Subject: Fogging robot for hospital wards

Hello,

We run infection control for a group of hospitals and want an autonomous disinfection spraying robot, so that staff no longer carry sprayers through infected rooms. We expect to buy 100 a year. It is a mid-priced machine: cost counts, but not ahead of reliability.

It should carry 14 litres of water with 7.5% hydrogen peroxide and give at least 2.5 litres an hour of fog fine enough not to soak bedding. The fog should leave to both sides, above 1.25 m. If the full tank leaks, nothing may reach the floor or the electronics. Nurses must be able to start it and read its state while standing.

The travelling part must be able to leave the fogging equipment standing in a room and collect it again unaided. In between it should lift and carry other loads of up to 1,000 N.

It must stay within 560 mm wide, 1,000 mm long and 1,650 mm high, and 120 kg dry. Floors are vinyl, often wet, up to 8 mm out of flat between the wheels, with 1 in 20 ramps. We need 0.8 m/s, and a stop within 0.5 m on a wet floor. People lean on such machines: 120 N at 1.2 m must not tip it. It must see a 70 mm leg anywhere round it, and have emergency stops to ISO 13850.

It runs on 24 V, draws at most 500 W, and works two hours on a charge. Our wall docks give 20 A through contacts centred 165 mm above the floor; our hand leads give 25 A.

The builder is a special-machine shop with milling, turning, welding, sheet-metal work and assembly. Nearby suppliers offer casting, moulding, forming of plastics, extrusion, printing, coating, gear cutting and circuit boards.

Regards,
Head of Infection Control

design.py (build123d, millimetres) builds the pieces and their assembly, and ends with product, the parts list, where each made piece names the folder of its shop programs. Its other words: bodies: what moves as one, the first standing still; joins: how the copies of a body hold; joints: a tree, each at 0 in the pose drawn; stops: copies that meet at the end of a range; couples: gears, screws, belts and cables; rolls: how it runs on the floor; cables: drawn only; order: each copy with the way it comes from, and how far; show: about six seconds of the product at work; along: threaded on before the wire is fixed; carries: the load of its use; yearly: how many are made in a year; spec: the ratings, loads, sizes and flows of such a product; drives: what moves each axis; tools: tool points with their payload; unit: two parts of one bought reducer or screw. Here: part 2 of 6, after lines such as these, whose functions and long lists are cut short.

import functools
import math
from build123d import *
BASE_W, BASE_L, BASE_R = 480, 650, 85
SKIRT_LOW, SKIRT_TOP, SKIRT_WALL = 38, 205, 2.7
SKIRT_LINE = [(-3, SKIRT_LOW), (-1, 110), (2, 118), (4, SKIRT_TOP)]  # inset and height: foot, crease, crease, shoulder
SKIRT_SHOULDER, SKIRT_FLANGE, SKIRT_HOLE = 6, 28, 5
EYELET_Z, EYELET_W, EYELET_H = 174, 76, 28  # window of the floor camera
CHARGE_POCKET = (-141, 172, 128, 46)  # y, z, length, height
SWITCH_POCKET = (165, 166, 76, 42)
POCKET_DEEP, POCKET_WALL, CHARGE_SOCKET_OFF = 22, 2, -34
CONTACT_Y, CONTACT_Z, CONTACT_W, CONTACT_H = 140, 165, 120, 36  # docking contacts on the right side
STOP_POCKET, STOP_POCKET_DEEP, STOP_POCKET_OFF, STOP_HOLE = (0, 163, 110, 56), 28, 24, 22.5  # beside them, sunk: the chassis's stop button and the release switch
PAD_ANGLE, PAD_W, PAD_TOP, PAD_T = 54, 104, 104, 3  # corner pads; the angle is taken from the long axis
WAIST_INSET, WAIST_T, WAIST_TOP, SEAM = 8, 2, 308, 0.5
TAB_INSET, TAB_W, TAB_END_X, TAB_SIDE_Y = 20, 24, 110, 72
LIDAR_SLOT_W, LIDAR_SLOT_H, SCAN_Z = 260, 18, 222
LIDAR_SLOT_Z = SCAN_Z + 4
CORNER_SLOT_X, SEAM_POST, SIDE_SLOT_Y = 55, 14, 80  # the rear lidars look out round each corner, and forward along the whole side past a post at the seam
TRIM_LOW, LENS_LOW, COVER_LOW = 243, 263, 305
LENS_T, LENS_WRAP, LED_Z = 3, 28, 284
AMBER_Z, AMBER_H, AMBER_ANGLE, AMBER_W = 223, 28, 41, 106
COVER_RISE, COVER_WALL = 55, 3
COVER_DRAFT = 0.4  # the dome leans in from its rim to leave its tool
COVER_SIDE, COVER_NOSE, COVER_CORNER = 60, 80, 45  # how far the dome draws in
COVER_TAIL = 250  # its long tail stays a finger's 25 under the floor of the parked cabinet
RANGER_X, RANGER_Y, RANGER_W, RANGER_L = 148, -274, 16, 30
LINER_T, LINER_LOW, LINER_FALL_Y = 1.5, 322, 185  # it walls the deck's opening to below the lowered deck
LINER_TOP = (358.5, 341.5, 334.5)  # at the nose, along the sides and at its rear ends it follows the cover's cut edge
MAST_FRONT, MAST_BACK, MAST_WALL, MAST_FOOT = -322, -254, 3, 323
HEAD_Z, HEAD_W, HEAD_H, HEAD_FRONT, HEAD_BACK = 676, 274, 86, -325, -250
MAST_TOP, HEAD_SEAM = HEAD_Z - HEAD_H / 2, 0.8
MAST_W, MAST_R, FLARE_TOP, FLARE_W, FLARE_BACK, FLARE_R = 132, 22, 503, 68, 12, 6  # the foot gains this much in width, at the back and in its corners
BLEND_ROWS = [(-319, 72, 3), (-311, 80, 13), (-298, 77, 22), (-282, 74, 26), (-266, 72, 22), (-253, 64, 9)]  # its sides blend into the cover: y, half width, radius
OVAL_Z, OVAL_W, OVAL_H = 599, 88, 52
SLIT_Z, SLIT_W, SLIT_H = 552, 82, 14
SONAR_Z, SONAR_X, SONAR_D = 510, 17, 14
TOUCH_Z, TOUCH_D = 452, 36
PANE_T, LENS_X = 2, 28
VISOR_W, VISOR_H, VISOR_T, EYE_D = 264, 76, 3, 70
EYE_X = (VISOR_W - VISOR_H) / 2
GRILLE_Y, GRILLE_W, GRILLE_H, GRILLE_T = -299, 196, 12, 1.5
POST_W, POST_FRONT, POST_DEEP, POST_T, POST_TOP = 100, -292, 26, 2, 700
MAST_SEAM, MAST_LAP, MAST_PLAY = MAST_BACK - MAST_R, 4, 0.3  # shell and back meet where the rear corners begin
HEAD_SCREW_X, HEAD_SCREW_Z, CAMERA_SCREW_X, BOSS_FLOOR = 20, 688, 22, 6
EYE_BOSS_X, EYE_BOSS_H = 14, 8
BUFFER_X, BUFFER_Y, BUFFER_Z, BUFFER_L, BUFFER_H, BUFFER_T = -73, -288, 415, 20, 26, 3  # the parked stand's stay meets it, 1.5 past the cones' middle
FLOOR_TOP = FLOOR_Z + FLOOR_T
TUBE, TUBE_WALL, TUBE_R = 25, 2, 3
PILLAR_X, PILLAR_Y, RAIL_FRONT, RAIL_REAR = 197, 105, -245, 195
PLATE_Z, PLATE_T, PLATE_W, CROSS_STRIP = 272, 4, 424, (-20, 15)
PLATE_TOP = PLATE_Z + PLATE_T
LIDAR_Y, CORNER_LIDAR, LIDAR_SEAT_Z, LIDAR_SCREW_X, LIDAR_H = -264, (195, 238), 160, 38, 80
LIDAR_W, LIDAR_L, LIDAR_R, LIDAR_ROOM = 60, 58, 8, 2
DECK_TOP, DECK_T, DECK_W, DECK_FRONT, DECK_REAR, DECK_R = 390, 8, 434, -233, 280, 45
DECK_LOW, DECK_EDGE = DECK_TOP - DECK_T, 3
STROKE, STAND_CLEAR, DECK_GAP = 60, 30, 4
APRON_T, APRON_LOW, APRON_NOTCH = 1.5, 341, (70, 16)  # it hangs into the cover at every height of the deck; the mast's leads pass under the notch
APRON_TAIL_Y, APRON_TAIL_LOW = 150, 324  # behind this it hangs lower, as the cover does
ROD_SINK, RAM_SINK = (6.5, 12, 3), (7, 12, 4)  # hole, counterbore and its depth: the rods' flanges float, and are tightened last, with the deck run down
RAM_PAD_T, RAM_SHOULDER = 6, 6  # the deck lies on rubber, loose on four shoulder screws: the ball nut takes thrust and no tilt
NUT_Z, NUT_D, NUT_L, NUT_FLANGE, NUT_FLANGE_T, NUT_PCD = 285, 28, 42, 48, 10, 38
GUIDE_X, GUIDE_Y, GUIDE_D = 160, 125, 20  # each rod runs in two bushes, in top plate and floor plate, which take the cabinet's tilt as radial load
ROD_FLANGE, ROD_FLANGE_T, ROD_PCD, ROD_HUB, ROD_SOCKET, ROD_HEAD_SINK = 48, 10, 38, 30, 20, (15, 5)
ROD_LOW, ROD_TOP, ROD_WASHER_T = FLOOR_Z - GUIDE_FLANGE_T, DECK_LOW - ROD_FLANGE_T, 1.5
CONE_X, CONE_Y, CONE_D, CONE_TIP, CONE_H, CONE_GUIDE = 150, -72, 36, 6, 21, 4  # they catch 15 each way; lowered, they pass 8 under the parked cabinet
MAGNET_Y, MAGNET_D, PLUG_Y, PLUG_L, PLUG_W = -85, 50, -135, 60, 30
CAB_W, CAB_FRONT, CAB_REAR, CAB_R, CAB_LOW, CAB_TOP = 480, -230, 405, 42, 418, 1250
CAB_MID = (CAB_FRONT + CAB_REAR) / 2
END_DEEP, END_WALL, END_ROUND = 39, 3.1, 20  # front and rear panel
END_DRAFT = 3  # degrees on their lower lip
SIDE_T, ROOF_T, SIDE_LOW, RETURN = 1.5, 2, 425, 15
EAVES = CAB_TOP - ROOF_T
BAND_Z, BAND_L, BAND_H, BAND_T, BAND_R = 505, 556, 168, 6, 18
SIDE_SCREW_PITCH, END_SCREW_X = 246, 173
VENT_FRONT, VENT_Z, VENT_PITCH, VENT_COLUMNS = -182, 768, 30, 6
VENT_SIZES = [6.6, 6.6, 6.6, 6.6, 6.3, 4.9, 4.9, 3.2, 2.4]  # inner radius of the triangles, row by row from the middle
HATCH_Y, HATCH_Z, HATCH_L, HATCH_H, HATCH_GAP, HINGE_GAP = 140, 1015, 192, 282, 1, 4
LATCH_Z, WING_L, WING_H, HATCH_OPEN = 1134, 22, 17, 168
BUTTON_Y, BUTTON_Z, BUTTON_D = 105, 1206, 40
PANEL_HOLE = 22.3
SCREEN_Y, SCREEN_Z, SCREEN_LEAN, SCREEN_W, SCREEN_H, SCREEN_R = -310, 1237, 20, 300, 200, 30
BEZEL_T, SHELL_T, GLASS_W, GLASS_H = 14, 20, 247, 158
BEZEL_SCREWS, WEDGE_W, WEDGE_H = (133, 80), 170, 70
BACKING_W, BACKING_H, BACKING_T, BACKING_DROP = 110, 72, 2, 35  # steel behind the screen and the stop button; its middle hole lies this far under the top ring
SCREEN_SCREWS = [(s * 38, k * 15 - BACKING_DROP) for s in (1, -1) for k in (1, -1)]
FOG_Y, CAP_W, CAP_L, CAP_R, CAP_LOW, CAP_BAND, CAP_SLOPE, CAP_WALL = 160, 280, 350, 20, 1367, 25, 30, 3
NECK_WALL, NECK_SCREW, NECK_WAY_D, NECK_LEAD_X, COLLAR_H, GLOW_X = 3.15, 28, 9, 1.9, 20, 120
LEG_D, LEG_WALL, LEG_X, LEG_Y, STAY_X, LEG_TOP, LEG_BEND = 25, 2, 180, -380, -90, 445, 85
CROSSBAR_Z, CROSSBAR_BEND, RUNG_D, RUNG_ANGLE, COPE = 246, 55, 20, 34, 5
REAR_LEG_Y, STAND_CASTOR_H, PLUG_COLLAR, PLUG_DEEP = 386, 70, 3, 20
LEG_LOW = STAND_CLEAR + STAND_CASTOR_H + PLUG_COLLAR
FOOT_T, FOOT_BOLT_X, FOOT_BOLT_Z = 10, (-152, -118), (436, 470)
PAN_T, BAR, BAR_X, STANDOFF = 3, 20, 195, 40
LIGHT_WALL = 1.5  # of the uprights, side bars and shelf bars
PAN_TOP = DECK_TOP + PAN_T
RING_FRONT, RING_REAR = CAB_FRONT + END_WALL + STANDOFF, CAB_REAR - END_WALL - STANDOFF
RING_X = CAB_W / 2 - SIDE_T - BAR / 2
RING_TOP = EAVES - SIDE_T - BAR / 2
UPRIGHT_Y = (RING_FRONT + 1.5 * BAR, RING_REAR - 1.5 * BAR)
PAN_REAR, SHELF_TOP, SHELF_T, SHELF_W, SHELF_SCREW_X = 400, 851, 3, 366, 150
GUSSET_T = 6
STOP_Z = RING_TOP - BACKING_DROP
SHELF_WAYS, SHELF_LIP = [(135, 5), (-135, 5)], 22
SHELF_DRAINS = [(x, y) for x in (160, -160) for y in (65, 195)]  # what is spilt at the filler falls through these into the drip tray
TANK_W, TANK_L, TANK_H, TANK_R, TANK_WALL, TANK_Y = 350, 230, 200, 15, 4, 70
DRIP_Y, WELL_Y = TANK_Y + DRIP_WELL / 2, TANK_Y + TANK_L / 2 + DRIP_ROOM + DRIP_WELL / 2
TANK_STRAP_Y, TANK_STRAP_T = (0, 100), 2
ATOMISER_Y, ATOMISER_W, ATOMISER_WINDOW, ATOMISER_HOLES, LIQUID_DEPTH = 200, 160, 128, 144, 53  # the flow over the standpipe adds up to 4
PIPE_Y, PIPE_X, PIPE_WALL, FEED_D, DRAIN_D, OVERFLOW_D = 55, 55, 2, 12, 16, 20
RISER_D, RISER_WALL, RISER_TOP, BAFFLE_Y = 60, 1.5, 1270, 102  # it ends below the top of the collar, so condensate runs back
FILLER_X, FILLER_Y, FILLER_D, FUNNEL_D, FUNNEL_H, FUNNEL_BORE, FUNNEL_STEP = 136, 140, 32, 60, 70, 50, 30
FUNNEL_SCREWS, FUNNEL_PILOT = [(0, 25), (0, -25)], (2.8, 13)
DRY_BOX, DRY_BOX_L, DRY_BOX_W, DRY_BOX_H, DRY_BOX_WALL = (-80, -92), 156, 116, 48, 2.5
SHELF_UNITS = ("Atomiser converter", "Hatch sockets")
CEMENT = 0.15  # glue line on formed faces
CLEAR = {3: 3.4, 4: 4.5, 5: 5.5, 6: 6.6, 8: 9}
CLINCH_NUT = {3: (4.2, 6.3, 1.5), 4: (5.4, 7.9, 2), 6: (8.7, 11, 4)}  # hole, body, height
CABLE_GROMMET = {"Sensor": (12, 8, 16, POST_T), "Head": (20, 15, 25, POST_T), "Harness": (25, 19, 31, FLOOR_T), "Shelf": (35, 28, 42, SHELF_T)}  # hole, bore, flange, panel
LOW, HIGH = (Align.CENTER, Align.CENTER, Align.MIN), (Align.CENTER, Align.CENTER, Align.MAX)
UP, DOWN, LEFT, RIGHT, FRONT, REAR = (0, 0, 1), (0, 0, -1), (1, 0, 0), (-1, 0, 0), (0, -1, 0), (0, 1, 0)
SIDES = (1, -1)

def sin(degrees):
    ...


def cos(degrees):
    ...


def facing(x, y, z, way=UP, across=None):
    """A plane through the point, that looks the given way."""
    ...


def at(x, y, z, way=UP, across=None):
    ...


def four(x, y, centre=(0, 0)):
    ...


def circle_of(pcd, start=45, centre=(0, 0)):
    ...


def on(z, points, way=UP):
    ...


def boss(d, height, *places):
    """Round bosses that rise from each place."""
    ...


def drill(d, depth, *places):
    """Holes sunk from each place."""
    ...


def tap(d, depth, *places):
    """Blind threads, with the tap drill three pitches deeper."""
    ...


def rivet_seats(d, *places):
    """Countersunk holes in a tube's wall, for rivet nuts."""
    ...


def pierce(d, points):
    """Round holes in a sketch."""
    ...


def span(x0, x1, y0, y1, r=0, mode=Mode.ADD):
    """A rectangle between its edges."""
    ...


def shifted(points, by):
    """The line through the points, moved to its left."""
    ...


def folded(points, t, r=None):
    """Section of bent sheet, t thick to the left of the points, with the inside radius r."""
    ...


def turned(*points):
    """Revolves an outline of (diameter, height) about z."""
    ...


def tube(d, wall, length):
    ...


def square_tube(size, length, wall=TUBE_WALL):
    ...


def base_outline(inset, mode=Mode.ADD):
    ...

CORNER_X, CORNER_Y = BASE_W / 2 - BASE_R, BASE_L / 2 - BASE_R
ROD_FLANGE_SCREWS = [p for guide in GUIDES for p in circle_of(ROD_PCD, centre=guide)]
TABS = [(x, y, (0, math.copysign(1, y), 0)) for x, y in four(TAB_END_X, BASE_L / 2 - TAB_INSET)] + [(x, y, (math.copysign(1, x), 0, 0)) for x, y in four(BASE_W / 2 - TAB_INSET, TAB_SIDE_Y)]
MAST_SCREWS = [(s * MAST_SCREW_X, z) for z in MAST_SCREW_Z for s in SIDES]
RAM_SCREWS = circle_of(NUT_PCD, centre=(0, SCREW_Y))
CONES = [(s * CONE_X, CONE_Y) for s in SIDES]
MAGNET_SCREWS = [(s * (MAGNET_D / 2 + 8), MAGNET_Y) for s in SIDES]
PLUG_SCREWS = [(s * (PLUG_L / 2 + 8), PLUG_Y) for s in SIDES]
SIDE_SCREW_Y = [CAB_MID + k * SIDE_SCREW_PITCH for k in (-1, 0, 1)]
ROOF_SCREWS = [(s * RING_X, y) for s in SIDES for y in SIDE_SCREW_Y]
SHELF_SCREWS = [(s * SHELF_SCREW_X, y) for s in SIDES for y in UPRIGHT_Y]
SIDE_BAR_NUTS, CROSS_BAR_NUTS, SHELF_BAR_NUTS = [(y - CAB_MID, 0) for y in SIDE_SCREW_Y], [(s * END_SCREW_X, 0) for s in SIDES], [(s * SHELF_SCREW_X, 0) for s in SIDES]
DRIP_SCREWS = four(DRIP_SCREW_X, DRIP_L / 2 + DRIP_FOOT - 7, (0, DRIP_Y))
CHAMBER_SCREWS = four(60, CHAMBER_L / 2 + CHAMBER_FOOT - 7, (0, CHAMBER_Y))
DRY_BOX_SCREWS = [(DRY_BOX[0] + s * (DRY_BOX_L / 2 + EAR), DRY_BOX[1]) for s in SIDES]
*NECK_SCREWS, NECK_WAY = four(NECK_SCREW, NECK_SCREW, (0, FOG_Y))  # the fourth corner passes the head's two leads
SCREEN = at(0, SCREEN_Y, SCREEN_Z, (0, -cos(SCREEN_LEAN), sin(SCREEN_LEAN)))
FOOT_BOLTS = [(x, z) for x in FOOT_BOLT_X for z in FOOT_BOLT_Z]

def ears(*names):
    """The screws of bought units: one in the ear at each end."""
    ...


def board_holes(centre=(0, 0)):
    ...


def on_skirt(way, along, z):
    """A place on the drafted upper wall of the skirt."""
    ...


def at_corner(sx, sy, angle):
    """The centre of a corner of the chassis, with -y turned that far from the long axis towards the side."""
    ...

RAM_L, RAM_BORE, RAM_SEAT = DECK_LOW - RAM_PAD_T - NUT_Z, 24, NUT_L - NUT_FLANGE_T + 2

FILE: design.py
def make_ram():
    with BuildPart() as ram:
        turned((NUT_D + 1, 0), (NUT_FLANGE - 1, 0), (NUT_FLANGE, 0.5), (NUT_FLANGE, RAM_L - 0.5), (NUT_FLANGE - 1, RAM_L), (RAM_BORE, RAM_L), (RAM_BORE, RAM_SEAT), (NUT_D, RAM_SEAT), (NUT_D, 0.5))
        tap(5, 14, *on(0, circle_of(NUT_PCD), DOWN), *on(RAM_L, circle_of(NUT_PCD)))
    return ram.part


def make_ram_pad():
    with BuildPart() as pad:
        with BuildSketch():
            Circle(NUT_FLANGE / 2 + 2)
            Circle(RAM_BORE / 2, mode=Mode.SUBTRACT)
            pierce(RAM_SINK[0], circle_of(NUT_PCD))
        extrude(amount=RAM_PAD_T)
    return pad.part


ROD_L, ROD_THREAD = ROD_TOP - ROD_LOW, 17


def make_guide_rod():
    with BuildPart() as rod:
        Cylinder(GUIDE_D / 2, ROD_L, align=LOW)
        chamfer(rod.edges().filter_by(GeomType.CIRCLE), 0.8)
        tap(8, ROD_THREAD, at(0, 0, 0, DOWN), at(0, 0, ROD_L))
    return rod.part


def make_rod_flange():
    """Holds a rod square to the deck; z = 0 lies on the rod's end, which is drawn up into its socket."""
    sink, deep = ROD_HEAD_SINK
    with BuildPart() as flange:
        turned((GUIDE_D + 1, -ROD_SOCKET), (ROD_HUB - 1, -ROD_SOCKET), (ROD_HUB, 0.5 - ROD_SOCKET), (ROD_HUB, 0), (ROD_FLANGE, 0), (ROD_FLANGE, ROD_FLANGE_T - 0.5), (ROD_FLANGE - 1, ROD_FLANGE_T),
               (sink, ROD_FLANGE_T), (sink, ROD_FLANGE_T - deep), (CLEAR[8], ROD_FLANGE_T - deep), (CLEAR[8], 0), (GUIDE_D, 0), (GUIDE_D, 0.5 - ROD_SOCKET))
        drill(5, ROD_FLANGE_T, *on(ROD_FLANGE_T, circle_of(ROD_PCD)))
    return flange.part


def deck_outline(out=0.0):
    span(-DECK_W / 2 - out, DECK_W / 2 + out, DECK_FRONT - out, DECK_REAR + out, DECK_R + out)


def make_deck():
    """A closed lid over the chassis."""
    with BuildPart() as deck:
        with BuildSketch(Plane.XY.offset(DECK_LOW)):
            deck_outline()
            pierce(MAGNET_D + 0.6, [(0, MAGNET_Y)])
            span(-PLUG_L / 2 - 0.5, PLUG_L / 2 + 0.5, PLUG_Y - PLUG_W / 2 - 0.5, PLUG_Y + PLUG_W / 2 + 0.5, 5, Mode.SUBTRACT)
            pierce(4, MAGNET_SCREWS + PLUG_SCREWS)
            pierce(CLEAR[6], CONES)
        extrude(amount=DECK_T)
        fillet(deck.faces().sort_by(Axis.Z)[-1].outer_wire().edges(), DECK_EDGE)
        for (d, sink, depth), points in ((ROD_SINK, ROD_FLANGE_SCREWS), (RAM_SINK, RAM_SCREWS)):
            with Locations(*on(DECK_TOP, points)):
                CounterBoreHole(d / 2, sink / 2, depth)
    return deck.part


APRON_OUT, DECK_MID = APRON_T + 0.1, (DECK_FRONT + DECK_REAR) / 2


def apron(front):
    """Half of the black band that is bonded round the deck's edge, about the deck's middle: it keeps fingers and drips from under the deck."""
    x, y, low = DECK_W / 2 + APRON_OUT, DECK_REAR - DECK_MID + APRON_OUT, APRON_LOW if front else APRON_TAIL_LOW
    with BuildPart() as band:
        with BuildSketch(Plane.XY.offset(low)):
            add(folded([(-x, -SEAM / 2), (-x, -y), (x, -y), (x, -SEAM / 2)], APRON_T, DECK_R + APRON_OUT - APRON_T))
        extrude(amount=DECK_TOP - DECK_EDGE - low)
        if front:
            with BuildSketch(facing(0, -y, APRON_LOW, FRONT)):
                RectangleRounded(APRON_NOTCH[0], 2 * APRON_NOTCH[1], 5)
            extrude(amount=-APRON_T, mode=Mode.SUBTRACT)
        else:
            with BuildSketch(Plane.YZ):
                span(DECK_MID - APRON_TAIL_Y, y, FLOOR_TOP, APRON_LOW, 5)
            extrude(amount=x, both=True, mode=Mode.SUBTRACT)
    return band.part


def make_front_apron():
    return apron(True)


def make_rear_apron():
    return apron(False)


CONE_THREAD = 14


def make_cone():
    with BuildPart() as cone:
        turned((0, 0), (CONE_D, 0), (CONE_D, CONE_GUIDE), (CONE_TIP, CONE_H), (0, CONE_H))
        tap(6, CONE_THREAD, at(0, 0, 0, DOWN))
    return cone.part


# ======== Chassis skin
@functools.cache
def skirt_body(wall=0.0, low=SKIRT_LOW):
    """The skirt as a solid, less a wall; low lets its foot run on downward."""
    (foot, _), (crease, crease_z) = SKIRT_LINE[:2]
    line = [(foot + (crease - foot) * (low - SKIRT_LOW) / (crease_z - SKIRT_LOW), low), *SKIRT_LINE[1:], (BASE_R, SKIRT_TOP)]
    points = shifted([(BASE_R - inset, z) for inset, z in line], wall)
    with BuildSketch(Plane.XZ, mode=Mode.PRIVATE) as section:
        Polygon((0, low), (points[0][0], low), *points[1:], align=None)
        fillet(section.vertices().sort_by_distance(points[3])[0], SKIRT_SHOULDER - wall)
    with BuildPart() as quarter:
        with Locations((CORNER_X, CORNER_Y)):
            add(revolve(section.sketch, Axis.Z, 90, mode=Mode.PRIVATE))
            add(extrude(section.sketch, CORNER_Y, dir=FRONT, mode=Mode.PRIVATE))
            add(extrude(section.sketch.rotate(Axis.Z, 90), CORNER_X, dir=RIGHT, mode=Mode.PRIVATE))
        with Locations((0, 0, low)):
            Box(CORNER_X, CORNER_Y, SKIRT_TOP - wall - low, align=Align.MIN)
        mirror(about=Plane.YZ)
        mirror(about=Plane.XZ)
    return quarter.part


SKIRT_WINDOWS = [  # the way it looks, its place along that side, its height, size and corner
    (LEFT, *CHARGE_POCKET[:2], CHARGE_POCKET[2] + 1, CHARGE_POCKET[3] + 1, 5),
    (LEFT, *SWITCH_POCKET[:2], SWITCH_POCKET[2] + 1, SWITCH_POCKET[3] + 1, 5),
    (FRONT, 0, EYELET_Z, EYELET_W - 4, EYELET_H - 4, 11),
    (RIGHT, CONTACT_Y, CONTACT_Z, CONTACT_W + 1, CONTACT_H + 1, 5),
    (RIGHT, *STOP_POCKET[:2], STOP_POCKET[2] + 1, STOP_POCKET[3] + 1, 5),
]


def skirt_opening():
    """Inside the skirt's flange, which is cut back round the rear lidars and, between the tabs, behind their slots.."""
    with BuildSketch(mode=Mode.PRIVATE) as opening:
        base_outline(SKIRT_FLANGE)
        x, land = BASE_W / 2 - TAB_INSET, TAB_W / 2 + 2
        span(-x, x, land - TAB_SIDE_Y, TAB_SIDE_Y - land, 5)
        span(-x, x, TAB_SIDE_Y + land, CORNER_LIDAR[1], 5)
        with Locations(*[(s * CORNER_LIDAR[0], CORNER_LIDAR[1]) for s in SIDES]):
            RectangleRounded(LIDAR_L + 2 * LIDAR_ROOM, LIDAR_W + 2 * LIDAR_ROOM, LIDAR_R + LIDAR_ROOM)
    return opening.sketch


def make_skirt():
    with BuildPart() as skirt:
        add(skirt_body())
        add(skirt_body(SKIRT_WALL, SKIRT_LOW - 1), mode=Mode.SUBTRACT)
        with BuildSketch(Plane.XY.offset(SKIRT_TOP)):
            add(skirt_opening())
        extrude(amount=-2 * SKIRT_WALL, mode=Mode.SUBTRACT)
        drill(SKIRT_HOLE, 2 * SKIRT_WALL, *[(x, y, SKIRT_TOP) for x, y, _ in TABS])
        for way, along, z, length, height, r in SKIRT_WINDOWS:
            with BuildSketch(facing(*on_skirt(way, along, z).position, way)):
                RectangleRounded(length, height, r)
            extrude(amount=2 * SKIRT_WALL, both=True, mode=Mode.SUBTRACT)
    return skirt.part


def make_corner_pad():
    """About the corner's centre, looking to -y."""
    (foot, _), (crease, crease_z) = SKIRT_LINE[:2]
    low, high = 2 * (BASE_R - foot + 0.15), 2 * (BASE_R - crease + 0.15)
    with BuildPart() as pad:
        turned((low, SKIRT_LOW), (low + 2 * PAD_T, SKIRT_LOW), (high + 2 * PAD_T, crease_z), (high, crease_z))
        with BuildSketch(Plane.XZ):
            span(-PAD_W / 2, PAD_W / 2, SKIRT_LOW - 6, PAD_TOP, 24)
        extrude(amount=BASE_R + 10, mode=Mode.INTERSECT)
    return pad.part


def pocket(length, height, deep, *holes):
    """A recess that is set into the skirt from outside; the panel holes in its floor are given as (x, diameter)."""
    with BuildPart() as cup:
        with BuildSketch(Plane.XY.offset(CEMENT)):
            RectangleRounded(length + 7, height + 7, 8)
        extrude(amount=1.2)
        with BuildSketch(Plane.XY.offset(CEMENT)):
            RectangleRounded(length, height, 5)
        extrude(amount=-deep - CEMENT)
        with BuildSketch(Plane.XY.offset(POCKET_WALL - deep)):
            RectangleRounded(length - 2 * POCKET_WALL, height - 2 * POCKET_WALL, 3)
        extrude(amount=2 * deep, mode=Mode.SUBTRACT)
        for x, d in holes:
            drill(d, 2 * deep, (x, 0, 0))
    return cup.part


def make_charge_pocket():
    return pocket(*CHARGE_POCKET[2:], POCKET_DEEP, (CHARGE_SOCKET_OFF, PANEL_HOLE))


def make_switch_pocket():
    return pocket(*SWITCH_POCKET[2:], POCKET_DEEP, (0, PANEL_HOLE))


def make_stop_pocket():
    return pocket(*STOP_POCKET[2:], STOP_POCKET_DEEP, (-STOP_POCKET_OFF, STOP_HOLE), (STOP_POCKET_OFF, PANEL_HOLE))


def half_ring(inset, t):
    """Section of a strip round the front half of the chassis."""
    x, y = BASE_W / 2 - inset, BASE_L / 2 - inset
    return folded([(-x, -SEAM / 2), (-x, -y), (x, -y), (x, -SEAM / 2)], t, BASE_R - inset - t)


def waist(front):
    """Half of the black band that carries trim and lamps, and stands on the skirt by four tabs."""
    out = TAB_INSET - WAIST_INSET
    tabs = [facing(x, y, SKIRT_TOP, tuple(Vector(way).cross(Vector(UP))), way) for x, y, way in TABS if y < 0]
    with BuildPart() as band:
        with BuildSketch(Plane.XY.offset(SKIRT_TOP + SEAM)):
            add(half_ring(WAIST_INSET, WAIST_T))
        extrude(amount=WAIST_TOP - SKIRT_TOP - SEAM)
        with BuildSketch(*tabs):  # bend reliefs
            span(0, 2 * out, 0, 3 * WAIST_T)
        extrude(amount=TAB_W / 2 + WAIST_T, both=True, mode=Mode.SUBTRACT)
        with BuildSketch(*tabs):
            add(folded([(-7, 0), (out, 0), (out, 4 * WAIST_T)], WAIST_T))
        extrude(amount=TAB_W / 2, both=True)
        drill(CLEAR[4], WAIST_T, *[(x, y, SKIRT_TOP + WAIST_T) for x, y, _ in TABS if y < 0])
        drill(8, 2 * WAIST_INSET, at(0, -BASE_L / 2, LED_Z, FRONT))  # lead of the light strips
        if front:
            with BuildSketch(facing(0, -BASE_L / 2, LIDAR_SLOT_Z, FRONT)):
                SlotOverall(LIDAR_SLOT_W, LIDAR_SLOT_H)
            extrude(amount=-2 * WAIST_INSET, mode=Mode.SUBTRACT)
            drill(6, 2 * WAIST_INSET, *[at_corner(s, -1, AMBER_ANGLE) * at(0, -BASE_R, AMBER_Z, FRONT) for s in SIDES])  # leads of the amber lamps
        with BuildSketch(Plane.XY.offset(LIDAR_SLOT_Z)):  # for the rear lidars
            for s in SIDES:
                span(s * CORNER_SLOT_X, s * BASE_W, *((0, -SIDE_SLOT_Y) if front else (-SEAM_POST, -BASE_L)))
        extrude(amount=LIDAR_SLOT_H / 2, both=True, mode=Mode.SUBTRACT)
    return band.part


def make_front_waist():
    return waist(True)


def make_rear_waist():
    return waist(False)


def make_trim():
    with BuildPart() as trim:
        with BuildSketch(Plane.XY.offset(TRIM_LOW)):
            add(half_ring(-0.1, WAIST_INSET))
        extrude(amount=LENS_LOW - TRIM_LOW)
    return trim.part


LENS_H = COVER_LOW - LENS_LOW - 0.5


def lens(straight):
    """A strip of the light band along x, that wraps a little way round both corners; their centres lie on y = 0."""
    reach = BASE_R * math.tan(math.radians(LENS_WRAP / 2))
    tip = (straight / 2 + reach + (reach + 3) * cos(LENS_WRAP), -BASE_R + (reach + 3) * sin(LENS_WRAP))
    with BuildPart() as strip:
        with BuildSketch():
            add(folded([(-tip[0], tip[1]), (-straight / 2 - reach, -BASE_R), (straight / 2 + reach, -BASE_R), tip], LENS_T, BASE_R - LENS_T))
        extrude(amount=LENS_H)
    return strip.part


def make_end_lens():
    return lens(2 * CORNER_X)


def make_side_lens():
    return lens(2 * CORNER_Y)


FILLER_HALF = 45 - LENS_WRAP - 2.4


def make_corner_filler():
    with BuildPart() as filler:
        with BuildSketch(Plane.XZ.rotated((0, 0, -90 - FILLER_HALF))):
            span(BASE_R - LENS_T, BASE_R, 0, LENS_H)
        revolve(axis=Axis.Z, revolution_arc=2 * FILLER_HALF)
    return filler.part


AMBER_INSIDE = BASE_R - WAIST_INSET + 0.1


def amber_arc(inside, outside, width, height):
    with BuildPart() as arc:
        turned((2 * inside, -height), (2 * outside, -height), (2 * outside, height), (2 * inside, height))
        with BuildSketch(Plane.XZ):
            SlotOverall(width, height)
        extrude(amount=2 * BASE_R, mode=Mode.INTERSECT)
    return arc.part


def make_amber_lens():
    """About the corner's centre, looking to -y; hollow behind for its light strip."""
    with BuildPart() as lamp:
        add(amber_arc(AMBER_INSIDE, BASE_R - 2, AMBER_W - 6, AMBER_H))
        add(amber_arc(AMBER_INSIDE - 1, AMBER_INSIDE + 3.5, AMBER_W + 20, 12), mode=Mode.SUBTRACT)
    return lamp.part


@functools.cache
def cover_body(wall=0.0, below=0.0):
    """The dome over the chassis: a quarter ellipse in section all round, longest at the tail, where the inside draws in further to keep the wall even."""
    with BuildPart() as dome:
        for angle in (0, 12, 24, 36, 48, 60, 72, 84):
            side, nose, tail, corner = [wall + (a - wall) * (1 - cos(angle)) + COVER_DRAFT * bool(angle) for a in (COVER_SIDE, COVER_NOSE, COVER_TAIL + 4 * wall, COVER_CORNER)]
            with BuildSketch(Plane.XY.offset(COVER_LOW + (COVER_RISE - wall) * sin(angle))):
                span(side - BASE_W / 2, BASE_W / 2 - side, nose - BASE_L / 2, BASE_L / 2 - tail, BASE_R - corner)
        loft()
        if below:
            extrude(dome.faces().sort_by(Axis.Z)[0], below, taper=-3)
    return dome.part


def cover_openings():
    with BuildSketch(mode=Mode.PRIVATE) as openings:
        deck_outline(APRON_OUT + DECK_GAP)
        span(-POST_W / 2 - 4, POST_W / 2 + 4, POST_FRONT - 4, POST_FRONT + POST_DEEP + 5, 5)
        with Locations(*[(s * RANGER_X, RANGER_Y) for s in SIDES]):
            SlotOverall(RANGER_L + 0.4, RANGER_W + 0.4, rotation=90)
    return openings.sketch


def make_top_cover():
    with BuildPart() as cover:
        add(cover_body())
        add(cover_body(COVER_WALL, 0.2), mode=Mode.SUBTRACT)
        with BuildSketch(Plane.XY.offset(COVER_LOW)):
            add(cover_openings())
        extrude(amount=2 * COVER_RISE, mode=Mode.SUBTRACT)
    return cover.part


def make_well_liner():
    """Bonded into the cover's opening and to its lugs: the deck sinks in a smooth well, with no slot into the chassis and no edge to shear on.."""
    out, (nose, side, tail) = APRON_OUT + DECK_GAP - CEMENT, LINER_TOP
    x, front, rear, r = DECK_W / 2 + out, DECK_FRONT - out, DECK_REAR - DECK_R, DECK_R + out
    with BuildPart() as liner:
        with BuildSketch(Plane.XY.offset(LINER_LOW)):
            add(folded([(-x, rear), (-x, front), (x, front), (x, rear)], LINER_T, r - LINER_T))
        extrude(amount=nose - LINER_LOW)
        with BuildSketch(Plane.YZ):
            Polygon((front + r, nose), (front + r, side), (LINER_FALL_Y, side), (rear, tail), (rear, nose), align=None)
        extrude(amount=x, both=True, mode=Mode.SUBTRACT)
        for s in SIDES:  # it falls round each corner
            with BuildSketch(facing(s * (x - r), front + r, 0, (s, -1, 0), (1, s, 0))):
                Polygon((-s * r / 2, nose), (s * r / math.sqrt(2), side), (s * r, side), (s * r, nose), align=None)
            extrude(amount=2 * r, dir=(s, -1, 0), mode=Mode.SUBTRACT)
    return liner.part


LUG_T = 2.5


def make_cover_lug():
    """Screwed down on the top plate, it rises between liner and waist and is glued inside the cover."""
    wall = lambda z: BASE_W / 2 - PILLAR_X - COVER_SIDE + (COVER_SIDE - COVER_WALL) * math.sqrt(1 - ((PLATE_TOP + z - COVER_LOW) / (COVER_RISE - COVER_WALL)) ** 2) - COVER_DRAFT - 0.2
    edge, inner, outer = PLATE_W / 2 - PILLAR_X + 1, DECK_W / 2 + APRON_OUT + DECK_GAP - PILLAR_X, BASE_W / 2 - WAIST_INSET - WAIST_T - 1 - PILLAR_X
    low, high = WAIST_TOP + 4 - PLATE_TOP, WAIST_TOP + 24 - PLATE_TOP
    with BuildPart() as lug:
        with BuildSketch(Plane.XZ):
            with BuildLine():
                Polyline((wall(high), high), (inner, high), (inner, LUG_T), (-8, LUG_T), (-8, 0), (edge, 0), (edge, -8), (outer, -8), (outer, low), (wall(low), low))
                ThreePointArc((wall(low), low), (wall((low + high) / 2), (low + high) / 2), (wall(high), high))
            make_face()
        extrude(amount=15, both=True)
        drill(CLEAR[5], LUG_T, (0, 0, LUG_T))
    return lug.part


# ======== Mast
@functools.cache
def mast_body(wall=0.0):
    """Straight above, and flaring as a cubic towards its foot."""
    steps, over = 6, bool(wall)
    with BuildPart() as body:
        for k in range(steps + 1):
            flare = (1 - k / steps) ** 3
            half = (MAST_W + FLARE_W * flare) / 2 - wall * (1 + flare / 4)
            with BuildSketch(Plane.XY.offset(MAST_FOOT - over + (FLARE_TOP - MAST_FOOT + over) * k / steps)):
                span(-half, half, MAST_FRONT + wall, MAST_BACK + FLARE_BACK * flare - wall, MAST_R + FLARE_R * flare - wall)
        loft()
        extrude(body.faces().sort_by(Axis.Z)[-1], MAST_TOP - FLARE_TOP + over)
    return body.part


def mast_blend():
    """A saddle on the cover's nose, hollow at both sides."""
    with BuildPart() as saddle:
        for y, half, r in BLEND_ROWS:
            toe = COVER_LOW + COVER_RISE * math.sqrt(1 - (1 - (y + BASE_L / 2) / COVER_NOSE) ** 2) + 1.5
            with BuildSketch(facing(0, y, toe, FRONT)):
                span(-half - r, half + r, -8, r)
                pierce(2 * r, [(s * (half + r), r) for s in SIDES])
        loft()
    return saddle.part


def back_bosses(back, places):
    """Sunk bosses from a shell's back to the web of the mast post."""
    web = POST_FRONT + POST_T
    boss(13, back - 1 - web, *[at(x, web, z, REAR) for x, z in places])
    drill(8.5, back + 10 - web - BOSS_FLOOR, *[at(x, back + 10, z, REAR) for x, z in places])
    drill(CLEAR[4], BOSS_FLOOR, *[at(x, web, z, FRONT) for x, z in places])


@functools.cache
def mast_wall():
    """Shell and back as one, standing on the cover."""
    with BuildPart() as wall:
        add([mast_body(), mast_blend()])
        with BuildSketch(facing(BUFFER_X, BUFFER_Y, BUFFER_Z, RIGHT)):  # land for the dock buffer
            RectangleRounded(BUFFER_L + 2, BUFFER_H + 2, 3)
        extrude(amount=-2 * MAST_WALL)
        add(mast_body(MAST_WALL), mode=Mode.SUBTRACT)
        add(cover_body(-0.4), mode=Mode.SUBTRACT)
    return wall.part


def behind(y, solid, keep=Keep.TOP):
    return split(solid, facing(0, y, 0, REAR), keep, mode=Mode.PRIVATE)


def make_mast_back():
    """It slides down the post."""
    with BuildPart() as back:
        add(behind(MAST_SEAM - MAST_LAP, mast_wall()))
        add(behind(MAST_SEAM + MAST_PLAY, back.part, Keep.BOTTOM) - mast_body((MAST_WALL + MAST_PLAY) / 2), mode=Mode.SUBTRACT)
        back_bosses(MAST_BACK, MAST_SCREWS)
    return back.part


def make_mast_shell():
    """The mast's front. With four screws out it comes off forward, with its panes and sensors in it; their leads are plugged."""
    seats = [at(x, POST_FRONT, z, FRONT) for x, z in MAST_SCREWS]
    with BuildPart() as shell:
        add(behind(MAST_SEAM, mast_wall(), Keep.BOTTOM))
        add(behind(MAST_SEAM - MAST_LAP - MAST_PLAY, mast_body((MAST_WALL - MAST_PLAY) / 2)), mode=Mode.SUBTRACT)
        boss(11, POST_FRONT - MAST_FRONT - 2, *seats)
        drill(5, 12, *[seat * Rotation(180, 0, 0) for seat in seats])  # for the inserts
        for lap, depth in ((-0.4, 1.5), (6, 2 * MAST_WALL)):  # rebates, then the openings behind them
            with BuildSketch(facing(0, MAST_FRONT, 0, FRONT)):
                for z, width, height in ((OVAL_Z, OVAL_W, OVAL_H), (SLIT_Z, SLIT_W, SLIT_H)):
                    with Locations((0, z)):
                        SlotOverall(width - lap, height - lap)
                with Locations((0, TOUCH_Z)):
                    Circle((TOUCH_D - 3 * lap) / 2 if lap > 0 else (TOUCH_D - lap) / 2)
            extrude(amount=depth, both=True, mode=Mode.SUBTRACT)
        drill(SONAR_D + 0.2, 3 * MAST_WALL, *[at(s * SONAR_X, MAST_FRONT - 1, SONAR_Z, FRONT) for s in SIDES])
    return shell.part


def pane(width, height, lenses=()):
    with BuildPart() as glass:
        with BuildSketch():
            SlotOverall(width, height)
            for x in lenses:
                pierce(12, [(x, 0)])
        extrude(amount=PANE_T)
    return glass.part


def make_oval_pane():
    return pane(OVAL_W, OVAL_H, (-LENS_X, 0, LENS_X))  # holes for the depth camera


def make_slit_pane():
    return pane(SLIT_W, SLIT_H)


GRILLE_SLOTS = [(x, 0) for x in (-24, -8, 8, 24)]


def make_head_shell():
    face, deep, top = facing(0, HEAD_FRONT, HEAD_Z, FRONT), HEAD_BACK - HEAD_FRONT, HEAD_Z + HEAD_H / 2
    with BuildPart() as head:
        with BuildSketch(face):
            SlotOverall(HEAD_W, HEAD_H)
        extrude(amount=-deep)
        fillet(head.edges().group_by(Axis.Y)[-1], 4)
        fillet(head.edges().group_by(Axis.Y)[0], 2.5)
        for start, less, depth in ((0, HEAD_W - VISOR_W - 0.4, VISOR_T), (0, 18, 10), (VISOR_T + 2, 2 * MAST_WALL, deep - VISOR_T - 2 - MAST_WALL)):  # rebate, mouth, room
            with BuildSketch(face.offset(-start)):
                SlotOverall(HEAD_W - less, HEAD_H - less)
            extrude(amount=-depth, mode=Mode.SUBTRACT)
        with BuildSketch(facing(0, MAST_SEAM, HEAD_Z, REAR)):  # the mast's seam runs on round the head
            SlotOverall(HEAD_W + 2, HEAD_H + 2)
            SlotOverall(HEAD_W - 2 * HEAD_SEAM, HEAD_H - 2 * HEAD_SEAM, mode=Mode.SUBTRACT)
        extrude(amount=HEAD_SEAM, mode=Mode.SUBTRACT)
        back_bosses(HEAD_BACK, [(s * HEAD_SCREW_X, HEAD_SCREW_Z) for s in SIDES])
        with BuildSketch(Plane.XY.offset(MAST_TOP)):
            span(-POST_W / 2 - 0.5, POST_W / 2 + 0.5, POST_FRONT - 2.5, POST_FRONT + POST_DEEP + 0.5, 2)  # it passes the post, with its nuts and grommets
        extrude(amount=MAST_WALL, mode=Mode.SUBTRACT)
        with BuildSketch(facing(0, GRILLE_Y, top)):
            SlotOverall(GRILLE_W + 0.4, GRILLE_H + 0.4)
        extrude(amount=-GRILLE_T, mode=Mode.SUBTRACT)
        with BuildSketch(facing(0, GRILLE_Y, top)):
            SlotOverall(62, 6)
        extrude(amount=-MAST_WALL, mode=Mode.SUBTRACT)
        drill(5, 2 * MAST_WALL, *[at(s * (EYE_X + (HEAD_H / 2 + 1) * cos(30)), HEAD_BACK - 30, HEAD_Z - (HEAD_H / 2 + 1) * sin(30), (s * cos(30), 0, -sin(30))) for s in SIDES])  # microphone ports
    return head.part


def make_grille():
    with BuildPart() as grille:
        with BuildSketch():
            SlotOverall(GRILLE_W, GRILLE_H)
            with Locations(*GRILLE_SLOTS):
                SlotOverall(12, 2.5, mode=Mode.SUBTRACT)
        extrude(amount=GRILLE_T)
    return grille.part


def make_visor():
    with BuildPart() as visor:
        with BuildSketch():
            SlotOverall(VISOR_W, VISOR_H)
            pierce(EYE_D, [(s * EYE_X, 0) for s in SIDES])
        extrude(amount=VISOR_T)
    return visor.part


def make_eye():
    """A lit disc with two raised rings round its camera; z = 0 is the back of the visor."""
    d, ring = EYE_D - 0.2, VISOR_T + 1.5
    with BuildPart() as eye:
        turned((14.4, 0), (d, 0), (d, ring - 1), (d - 2, ring), (d - 10, ring), (d - 14, 1.8), (32, 1.8), (29, ring), (23, ring), (20, 1.8), (14.4, 1.8))
        posts = [at(s * EYE_BOSS_X, 0, 0, DOWN) for s in SIDES]
        boss(6, EYE_BOSS_H, *posts)
        drill(1.8, EYE_BOSS_H - 1, *[at(s * EYE_BOSS_X, 0, -EYE_BOSS_H, DOWN) for s in SIDES])
    return eye.part


# ======== Cabinet frame
SILL_MID = (RING_FRONT + PAN_REAR) / 2
SILL_NUTS = [(y - SILL_MID, 0) for y in TANK_STRAP_Y]


def make_cabinet_floor():
    with BuildPart() as pan:
        with BuildSketch(Plane.XY.offset(DECK_TOP)):
            span(-BAR_X - BAR / 2 - 2, BAR_X + BAR / 2 + 2, RING_FRONT - FOOT_T, PAN_REAR, 8)
            pierce(CONE_D + 0.6, CONES)
            span(-PLUG_L / 2 - 0.5, PLUG_L / 2 + 0.5, PLUG_Y - PLUG_W / 2 - 0.5, PLUG_Y + PLUG_W / 2 + 0.5, 5, Mode.SUBTRACT)
            pierce(3, DRIP_SCREWS + PLUG_SCREWS)
            pierce(CLEAR[8], [(s * BAR_X, REAR_LEG_Y) for s in SIDES])
            for middle, half in ((TANK_Y, 95), (WELL_Y - 2, 42)):  # closed by the drip tray
                span(-160, 160, middle - half, middle + half, 20, Mode.SUBTRACT)
        extrude(amount=PAN_T)
    return pan.part


def make_sill():
    with BuildPart() as sill:
        add(square_tube(BAR, PAN_REAR - RING_FRONT))
        drill(CLEAR[8], BAR, (REAR_LEG_Y - SILL_MID, 0, BAR / 2))
        drill(14, TUBE_WALL, (REAR_LEG_Y - SILL_MID, 0, BAR / 2))  # the bolt's head passes the upper wall
        rivet_seats(4, *on(BAR / 2, SILL_NUTS))
    return sill.part


UPRIGHT_L = RING_TOP + BAR / 2 - PAN_TOP - BAR


def make_upright():
    return square_tube(BAR, UPRIGHT_L, LIGHT_WALL)


def make_side_bar():
    with BuildPart() as bar:
        add(square_tube(BAR, RING_REAR - RING_FRONT, LIGHT_WALL))
        rivet_seats(4, *on(BAR / 2, SIDE_BAR_NUTS))
    return bar.part


def make_cross_bar():
    with BuildPart() as bar:
        add(square_tube(BAR, 2 * RING_X - BAR))
        rivet_seats(4, *on(BAR / 2, CROSS_BAR_NUTS))
    return bar.part

def make_backing():
    """Stands out from a top cross bar to the inside of its panel: the screen is screwed to one, the other takes the blow on the stop button."""
    half = BACKING_W / 2
    with BuildPart() as backing:
        with BuildSketch(Plane.XZ.offset(-BAR / 2)):
            add(folded([(half, 0), (half, STANDOFF), (-half, STANDOFF), (-half, 0)], BACKING_T))
        extrude(amount=BACKING_H)
        drill(CLEAR[5], BACKING_T, *on(STANDOFF, SCREEN_SCREWS))
        drill(35, BACKING_T, (0, -BACKING_DROP, STANDOFF))
    return backing.part


def make_shelf_bar():
    with BuildPart() as bar:
        add(square_tube(BAR, 2 * BAR_X - BAR, LIGHT_WALL))
        rivet_seats(4, *on(BAR / 2, SHELF_BAR_NUTS))
    return bar.part


def make_stand_gusset():
    """Between floor, sill and lower cross bar; the front stand is bolted to it."""
    out, sill, inner, top = -BAR_X - BAR / 2, -BAR_X + BAR / 2, STAY_X + 25, BAND_Z - BAR / 2
    with BuildPart() as gusset:
        with BuildSketch(facing(0, RING_FRONT, 0, FRONT)):
            Polygon((out, PAN_TOP + BAR), (sill, PAN_TOP + BAR), (sill, PAN_TOP), (inner, PAN_TOP), (inner, top), (out, top), align=None)
            pierce(CLEAR[8], FOOT_BOLTS)
        extrude(amount=-GUSSET_T)
    return gusset.part


SHELF_NUTS = CHAMBER_SCREWS + DRY_BOX_SCREWS + ears(*SHELF_UNITS)


def make_shelf():
    half, low, lip = SHELF_W / 2, SHELF_TOP - SHELF_T, SHELF_TOP + SHELF_LIP
    with BuildPart() as shelf:
        with BuildSketch(facing(0, CAB_MID, 0, FRONT)):
            add(folded([(-half, lip), (-half, low), (half, low), (half, lip)], SHELF_T))
        extrude(amount=UPRIGHT_Y[1] - CAB_MID - BAR / 2 - 2, both=True)
        with BuildSketch(Plane.XY.offset(SHELF_TOP)):  # the ends lie on the shelf bars
            span(14 - half, half - 14, UPRIGHT_Y[0] - 8, UPRIGHT_Y[1] + 8, 4)
        extrude(amount=-SHELF_T)
        with BuildSketch(Plane.XY.offset(SHELF_TOP)):  # atomiser, pump and valve hang through
            span(-ATOMISER_W / 2 - 5, ATOMISER_W / 2 + 5, PIPE_Y - 28, ATOMISER_Y + ATOMISER_W / 2 + 4, 8)
            with Locations(*SHELF_DRAINS):
                SlotOverall(60, 8, rotation=90)
        extrude(amount=-SHELF_T, mode=Mode.SUBTRACT)
        drill(CLEAR[4], SHELF_T, *on(SHELF_TOP, SHELF_SCREWS))
        drill(CLINCH_NUT[4][0], SHELF_T, *on(SHELF_TOP, SHELF_NUTS))
        drill(CLINCH_NUT[3][0], SHELF_T, *on(SHELF_TOP, board_holes(DRY_BOX)))
        drill(FILLER_D + 8.5, SHELF_T, (FILLER_X, FILLER_Y, SHELF_TOP))
        drill(4, SHELF_T, *[(FILLER_X + x, FILLER_Y + y, SHELF_TOP) for x, y in FUNNEL_SCREWS])
        drill(CABLE_GROMMET["Shelf"][0], SHELF_T, *on(SHELF_TOP, SHELF_WAYS))
    return shelf.part


# ======== Stand
def bent_tube(points, radius):
    with BuildPart() as piece:
        with BuildLine() as path:
            FilletPolyline(*points, radius=radius)
        with BuildSketch(Plane(points[0], z_dir=Vector(points[1]) - Vector(points[0]))):
            Circle(LEG_D / 2)
            Circle(LEG_D / 2 - LEG_WALL, mode=Mode.SUBTRACT)
        sweep(path=path.wire())
    return piece.part


FOOT_FACE = RING_FRONT - FOOT_T
FRONT_LEG_PATH = [(-LEG_X, LEG_Y, LEG_LOW), (-LEG_X, LEG_Y, LEG_TOP), (-LEG_X, FOOT_FACE, LEG_TOP)]
STAY_PATH = [(STAY_X, LEG_Y, CROSSBAR_Z + COPE), (STAY_X, LEG_Y, LEG_TOP), (STAY_X, FOOT_FACE, LEG_TOP)]
CROSSBAR_PATH = [(COPE - LEG_X, LEG_Y, CROSSBAR_Z), (LEG_X, LEG_Y, CROSSBAR_Z), (LEG_X, LEG_Y, LEG_LOW)]
COPE_D, COPE_OFF = LEG_D + 0.5, 0.2  # the cutter, and how far it stands off the tube that the cope sits on


def make_front_leg():
    return bent_tube(FRONT_LEG_PATH, LEG_BEND)


def make_stay():
    with BuildPart() as stay:
        add(bent_tube(STAY_PATH, LEG_BEND))
        drill(COPE_D, 2 * LEG_D, at(STAY_X + LEG_D, LEG_Y, CROSSBAR_Z - COPE_OFF, LEFT))
    return stay.part


def make_stand_rail():
    with BuildPart() as bar:
        add(bent_tube(CROSSBAR_PATH, CROSSBAR_BEND))
        drill(COPE_D, 2 * LEG_D, (-LEG_X - COPE_OFF, LEG_Y, CROSSBAR_Z + LEG_D))
    return bar.part


RUNG_SPAN, RUNG_SHORT = STAY_X + LEG_X, 8.5


def make_rung():
    """Along x, coped at both ends to the leg and the stay."""
    with BuildPart() as rung:
        with Locations(at(RUNG_SHORT - RUNG_SPAN / 2, 0, 0, LEFT)):
            add(tube(RUNG_D, LEG_WALL, RUNG_SPAN - 2 * RUNG_SHORT))
        drill(COPE_D, 2 * RUNG_D, *[(s * RUNG_SPAN / 2, 0, RUNG_D) for s in SIDES])
    return rung.part


REAR_LEG_L = DECK_TOP - PLUG_COLLAR - LEG_LOW


def make_rear_leg():
    return tube(LEG_D, LEG_WALL, REAR_LEG_L)


def leg_plug(thread):
    fit, end = LEG_D - 2 * LEG_WALL - 0.3, PLUG_COLLAR + PLUG_DEEP
    with BuildPart() as plug:
        turned((thread, 0), (LEG_D, 0), (LEG_D, PLUG_COLLAR), (fit, PLUG_COLLAR), (fit, end - 1), (fit - 2, end), (thread, end))
    return plug.part


def make_castor_plug():
    return leg_plug(10)


def make_leg_plug():
    return leg_plug(8)


def make_stand_foot():
    with BuildPart() as foot:
        with BuildSketch(facing(0, RING_FRONT, 0, FRONT)):
            span(-LEG_X - 20, STAY_X + 20, LEG_TOP - 21, FOOT_BOLT_Z[1] + 14, 6)
            pierce(8, FOOT_BOLTS)
            pierce(10, [(-LEG_X, LEG_TOP), (STAY_X, LEG_TOP)])  # vents
        extrude(amount=FOOT_T)
    return foot.part


# ======== Cabinet skin
def end_body(wall=0.0, deep=END_DEEP, top=EAVES - SEAM):
    """Front or rear panel as a solid, less a wall: its face lies on y = 0 and looks to -y."""
    with BuildPart() as body:
        with BuildSketch(Plane.XY.offset(CAB_LOW - 20)):
            span(wall - CAB_W / 2, CAB_W / 2 - wall, wall, 4 * CAB_R, CAB_R - wall)
        extrude(amount=top - CAB_LOW + 20)
        split(bisect_by=facing(0, END_DEEP, CAB_LOW, (0, sin(END_DRAFT), cos(END_DRAFT))).offset(wall))
        fillet(body.faces().sort_by(Axis.Z)[0].edges(), END_ROUND - wall)
        split(bisect_by=Plane.XZ.offset(-deep), keep=Keep.TOP)
    return body.part


def end_tool():
    """The inside of an end panel, run on above the eaves to a sloping end."""
    return split(end_body(END_WALL, END_DEEP + 4, EAVES + 30), facing(0, 0, EAVES + 8, (0, -sin(15), cos(15))), Keep.BOTTOM)


def end_panel():
    with BuildPart() as panel:
        add(end_body())
        add(end_body(END_WALL, END_DEEP + 1, EAVES + 1), mode=Mode.SUBTRACT)
    return panel.part


NOTCH_W, FRONT_CREASE = LEG_D + 3, 0.8
FRONT_HOLES = [(s * END_SCREW_X, BAND_Z, 5) for s in SIDES] + [(x, RING_TOP + z, 6) for x, z in SCREEN_SCREWS] + [(0, RING_TOP - BACKING_DROP, 20)]
REAR_HOLES = [(s * END_SCREW_X, z, 5) for s in SIDES for z in (BAND_Z, RING_TOP)] + [(0, STOP_Z, STOP_HOLE)]


def stand_notch():
    """Both tubes of the stand enter the front panel here; in (x, z)."""
    with BuildSketch(mode=Mode.PRIVATE) as notch:
        span(-LEG_X - NOTCH_W / 2, STAY_X + NOTCH_W / 2, CAB_LOW - 20, LEG_TOP + NOTCH_W / 2, 8)
    return notch.sketch


def make_front_panel():
    with BuildPart() as panel:
        add(end_panel())
        with BuildSketch(Plane.XZ):
            for x, z, d in FRONT_HOLES:
                with Locations((x, z)):
                    Circle(d / 2)
            add(stand_notch())
        extrude(amount=-END_DEEP, mode=Mode.SUBTRACT)
        with BuildSketch(Plane.YZ):  # the side bands' crease runs on across it, and out at its corners
            Polygon((0, BAND_Z - FRONT_CREASE), (FRONT_CREASE, BAND_Z), (0, BAND_Z + FRONT_CREASE), align=None)
        extrude(amount=CAB_W / 2, both=True, mode=Mode.SUBTRACT)
    return panel.part


def make_rear_panel():
    with BuildPart() as panel:
        add(end_panel())
        for x, z, d in REAR_HOLES:
            drill(d, END_WALL, at(x, 0, z, FRONT))
    return panel.part


def vent_field():
    """Triangles on a lattice, which shrink towards the top and the bottom; in (y, z)."""
    step, holes = VENT_PITCH * math.tan(math.radians(30)), []
    for row, size in enumerate(VENT_SIZES):
        with BuildSketch(mode=Mode.PRIVATE) as hole:
            RegularPolygon(size, 3, major_radius=False)
            fillet(hole.vertices(), 0.4 * size)
        for k in {row, -row}:
            for column in range(VENT_COLUMNS):
                back = (k + column) % 2
                holes.append(Location((VENT_FRONT + VENT_PITCH * (column + (1 + back) / 3), VENT_Z + k * step), 180 * back) * hole.face())
    return holes


def side_panel(hatch):
    """The left side, folded in at the top and at both ends."""
    x, front, rear = CAB_W / 2, CAB_FRONT + END_DEEP + SEAM, CAB_REAR - END_DEEP - SEAM
    with BuildPart() as panel:
        with BuildSketch(Plane.XY.offset(SIDE_LOW)):
            add(folded([(x - RETURN, front), (x, front), (x, rear), (x - RETURN, rear)], SIDE_T))
        extrude(amount=EAVES - 3 * SIDE_T - SIDE_LOW)
        with BuildSketch(facing(0, CAB_MID, 0, FRONT)):
            add(folded([(x, EAVES - 10), (x, EAVES), (x - BAR, EAVES)], SIDE_T))
        extrude(amount=(rear - front) / 2 - 3 * SIDE_T, both=True)
        drill(CLEAR[4], SIDE_T, *[(a, b, EAVES) for a, b in ROOF_SCREWS if a > 0], *[at(x, y, BAND_Z, LEFT) for y in SIDE_SCREW_Y])
        with BuildSketch(facing(x, 0, 0, LEFT)):
            add(vent_field())
            if hatch:
                with Locations((HATCH_Y, HATCH_Z)):
                    RectangleRounded(HATCH_L, HATCH_H, 6)
                with Locations((BUTTON_Y, BUTTON_Z)):
                    Circle(PANEL_HOLE / 2)
        extrude(amount=-SIDE_T, mode=Mode.SUBTRACT)
    return panel.part


def make_left_panel():
    return side_panel(True)


def make_right_panel():
    with BuildPart() as panel:
        mirror(side_panel(False), Plane.YZ)
    return panel.part


FILTER_T, FILTER_L, FILTER_H = 5, 188, 320


def make_filter_mat():
    with BuildPart() as mat:
        with BuildSketch():
            RectangleRounded(FILTER_L, FILTER_H, 6)
        extrude(amount=FILTER_T)
    return mat.part


def make_hatch():
    with BuildPart() as hatch:
        with BuildSketch():
            span(HINGE_GAP - HATCH_L / 2, HATCH_L / 2 - HATCH_GAP, HATCH_GAP - HATCH_H / 2, HATCH_H / 2 - HATCH_GAP, 5)
            pierce(16.2, [(0, LATCH_Z - HATCH_Z)])
        extrude(amount=-SIDE_T)
    return hatch.part


def make_hatch_stop():
    with BuildPart() as stop:
        with BuildSketch():
            RectangleRounded(28, HATCH_H - 20, 4)
        extrude(amount=-SIDE_T)
    return stop.part


BAND_EDGE, BAND_CREASE, BAND_SINK_D, BAND_SINK = 3, 1.2, 9, 3


def make_side_band():
    with BuildPart() as band:
        with BuildSketch():
            RectangleRounded(BAND_L, BAND_H, BAND_R)
        extrude(amount=BAND_T)
        fillet(band.edges().group_by(Axis.Z)[-1], BAND_EDGE)
        with BuildSketch(Plane.YZ):  # the crease along its middle
            Polygon((-BAND_CREASE, BAND_T), (0, BAND_T - BAND_CREASE), (BAND_CREASE, BAND_T), align=None)
        extrude(amount=BAND_L / 2, both=True, mode=Mode.SUBTRACT)
        with Locations(*[(y - CAB_MID, 0, BAND_T) for y in SIDE_SCREW_Y]):
            CounterBoreHole(CLEAR[4] / 2, BAND_SINK_D / 2, BAND_SINK)
    return band.part


def make_roof():
    with BuildPart() as roof:
        with BuildSketch(Plane.XY.offset(EAVES)):
            span(-CAB_W / 2, CAB_W / 2, CAB_FRONT, CAB_REAR, CAB_R)
            pierce(RISER_D + 2, [(0, FOG_Y)])
            pierce(CLEAR[4], ROOF_SCREWS)
            pierce(4, NECK_SCREWS)
            pierce(NECK_WAY_D, [NECK_WAY])
        extrude(amount=ROOF_T)
    return roof.part


# ======== Screen; its pieces are drawn in the screen's plane, z towards the user
def make_bezel():
    posts = four(*BEZEL_SCREWS)
    with BuildPart() as bezel:
        with BuildSketch():
            RectangleRounded(SCREEN_W, SCREEN_H, SCREEN_R)
        extrude(amount=-BEZEL_T)
        fillet(bezel.edges().group_by(Axis.Z)[-1], 9)
        with BuildSketch(Plane.XY.offset(-5)):
            RectangleRounded(SCREEN_W - 8, SCREEN_H - 8, SCREEN_R - 4)
        extrude(amount=-BEZEL_T, mode=Mode.SUBTRACT)
        boss(9, BEZEL_T - 4, *on(-BEZEL_T, posts))
        drill(2.8, BEZEL_T - 3, *on(-BEZEL_T, posts, DOWN))
        for lap, depth in ((-0.6, 2.5), (10, 6)):  # rebate for the glass, then its opening
            with BuildSketch():
                RectangleRounded(GLASS_W - lap, GLASS_H - lap, 6)
            extrude(amount=-depth, mode=Mode.SUBTRACT)
    return bezel.part


def screen_back(wall=0.0):
    with BuildPart() as dish:
        with BuildSketch(Plane.XY.offset(wall - BEZEL_T - SHELL_T)):
            RectangleRounded(SCREEN_W - 2 * wall, SCREEN_H - 2 * wall, SCREEN_R - wall)
        extrude(amount=SHELL_T)
        fillet(dish.edges().group_by(Axis.Z)[0], 10 - wall)
    return dish.part


def make_screen_shell():
    """The screen's back, with the wedge that stands on the cabinet's front."""
    back, posts, wall = -BEZEL_T - SHELL_T, four(*BEZEL_SCREWS), 3
    seat = Plane(SCREEN.inverse() * at(0, CAB_FRONT, RING_TOP, FRONT))
    with BuildPart() as shell:
        with BuildSketch(seat):
            span(-WEDGE_W / 2, WEDGE_W / 2, 10 - WEDGE_H, 10, 10)
        extrude(amount=WEDGE_H + 10)
        split(bisect_by=Plane.XY.offset(back + 1), keep=Keep.BOTTOM)
        add(screen_back())
        add(screen_back(wall), mode=Mode.SUBTRACT)
        with BuildSketch(seat.offset(wall)):
            span(wall - WEDGE_W / 2, WEDGE_W / 2 - wall, 10 - WEDGE_H + wall, 10 - wall, 10 - wall)
        extrude(amount=WEDGE_H + 10, mode=Mode.SUBTRACT)
        nuts = [Location(seat) * Location((x, y, 0)) for x, y in SCREEN_SCREWS]
        boss(15, 14, *nuts)
        drill(6, 12, *[place * Rotation(180, 0, 0) for place in nuts])
        drill(20, 2 * wall, Location(seat) * Location((0, -BACKING_DROP, wall + 1)))  # cable way
        boss(12, SHELL_T - 1, *on(back + 1, posts))
        drill(8, SHELL_T - 4, *on(back, posts, DOWN))
        drill(3.9, SHELL_T, *on(back, posts, DOWN))
    return shell.part


# ======== Fog head
COLLAR_Z, COLLAR_BORE, SEAL_SEAT, COLLAR_PILOT = CAB_TOP + NECK_WALL, RISER_D + 0.6, (RISER_D + 4, 3.4), (2.8, 14)
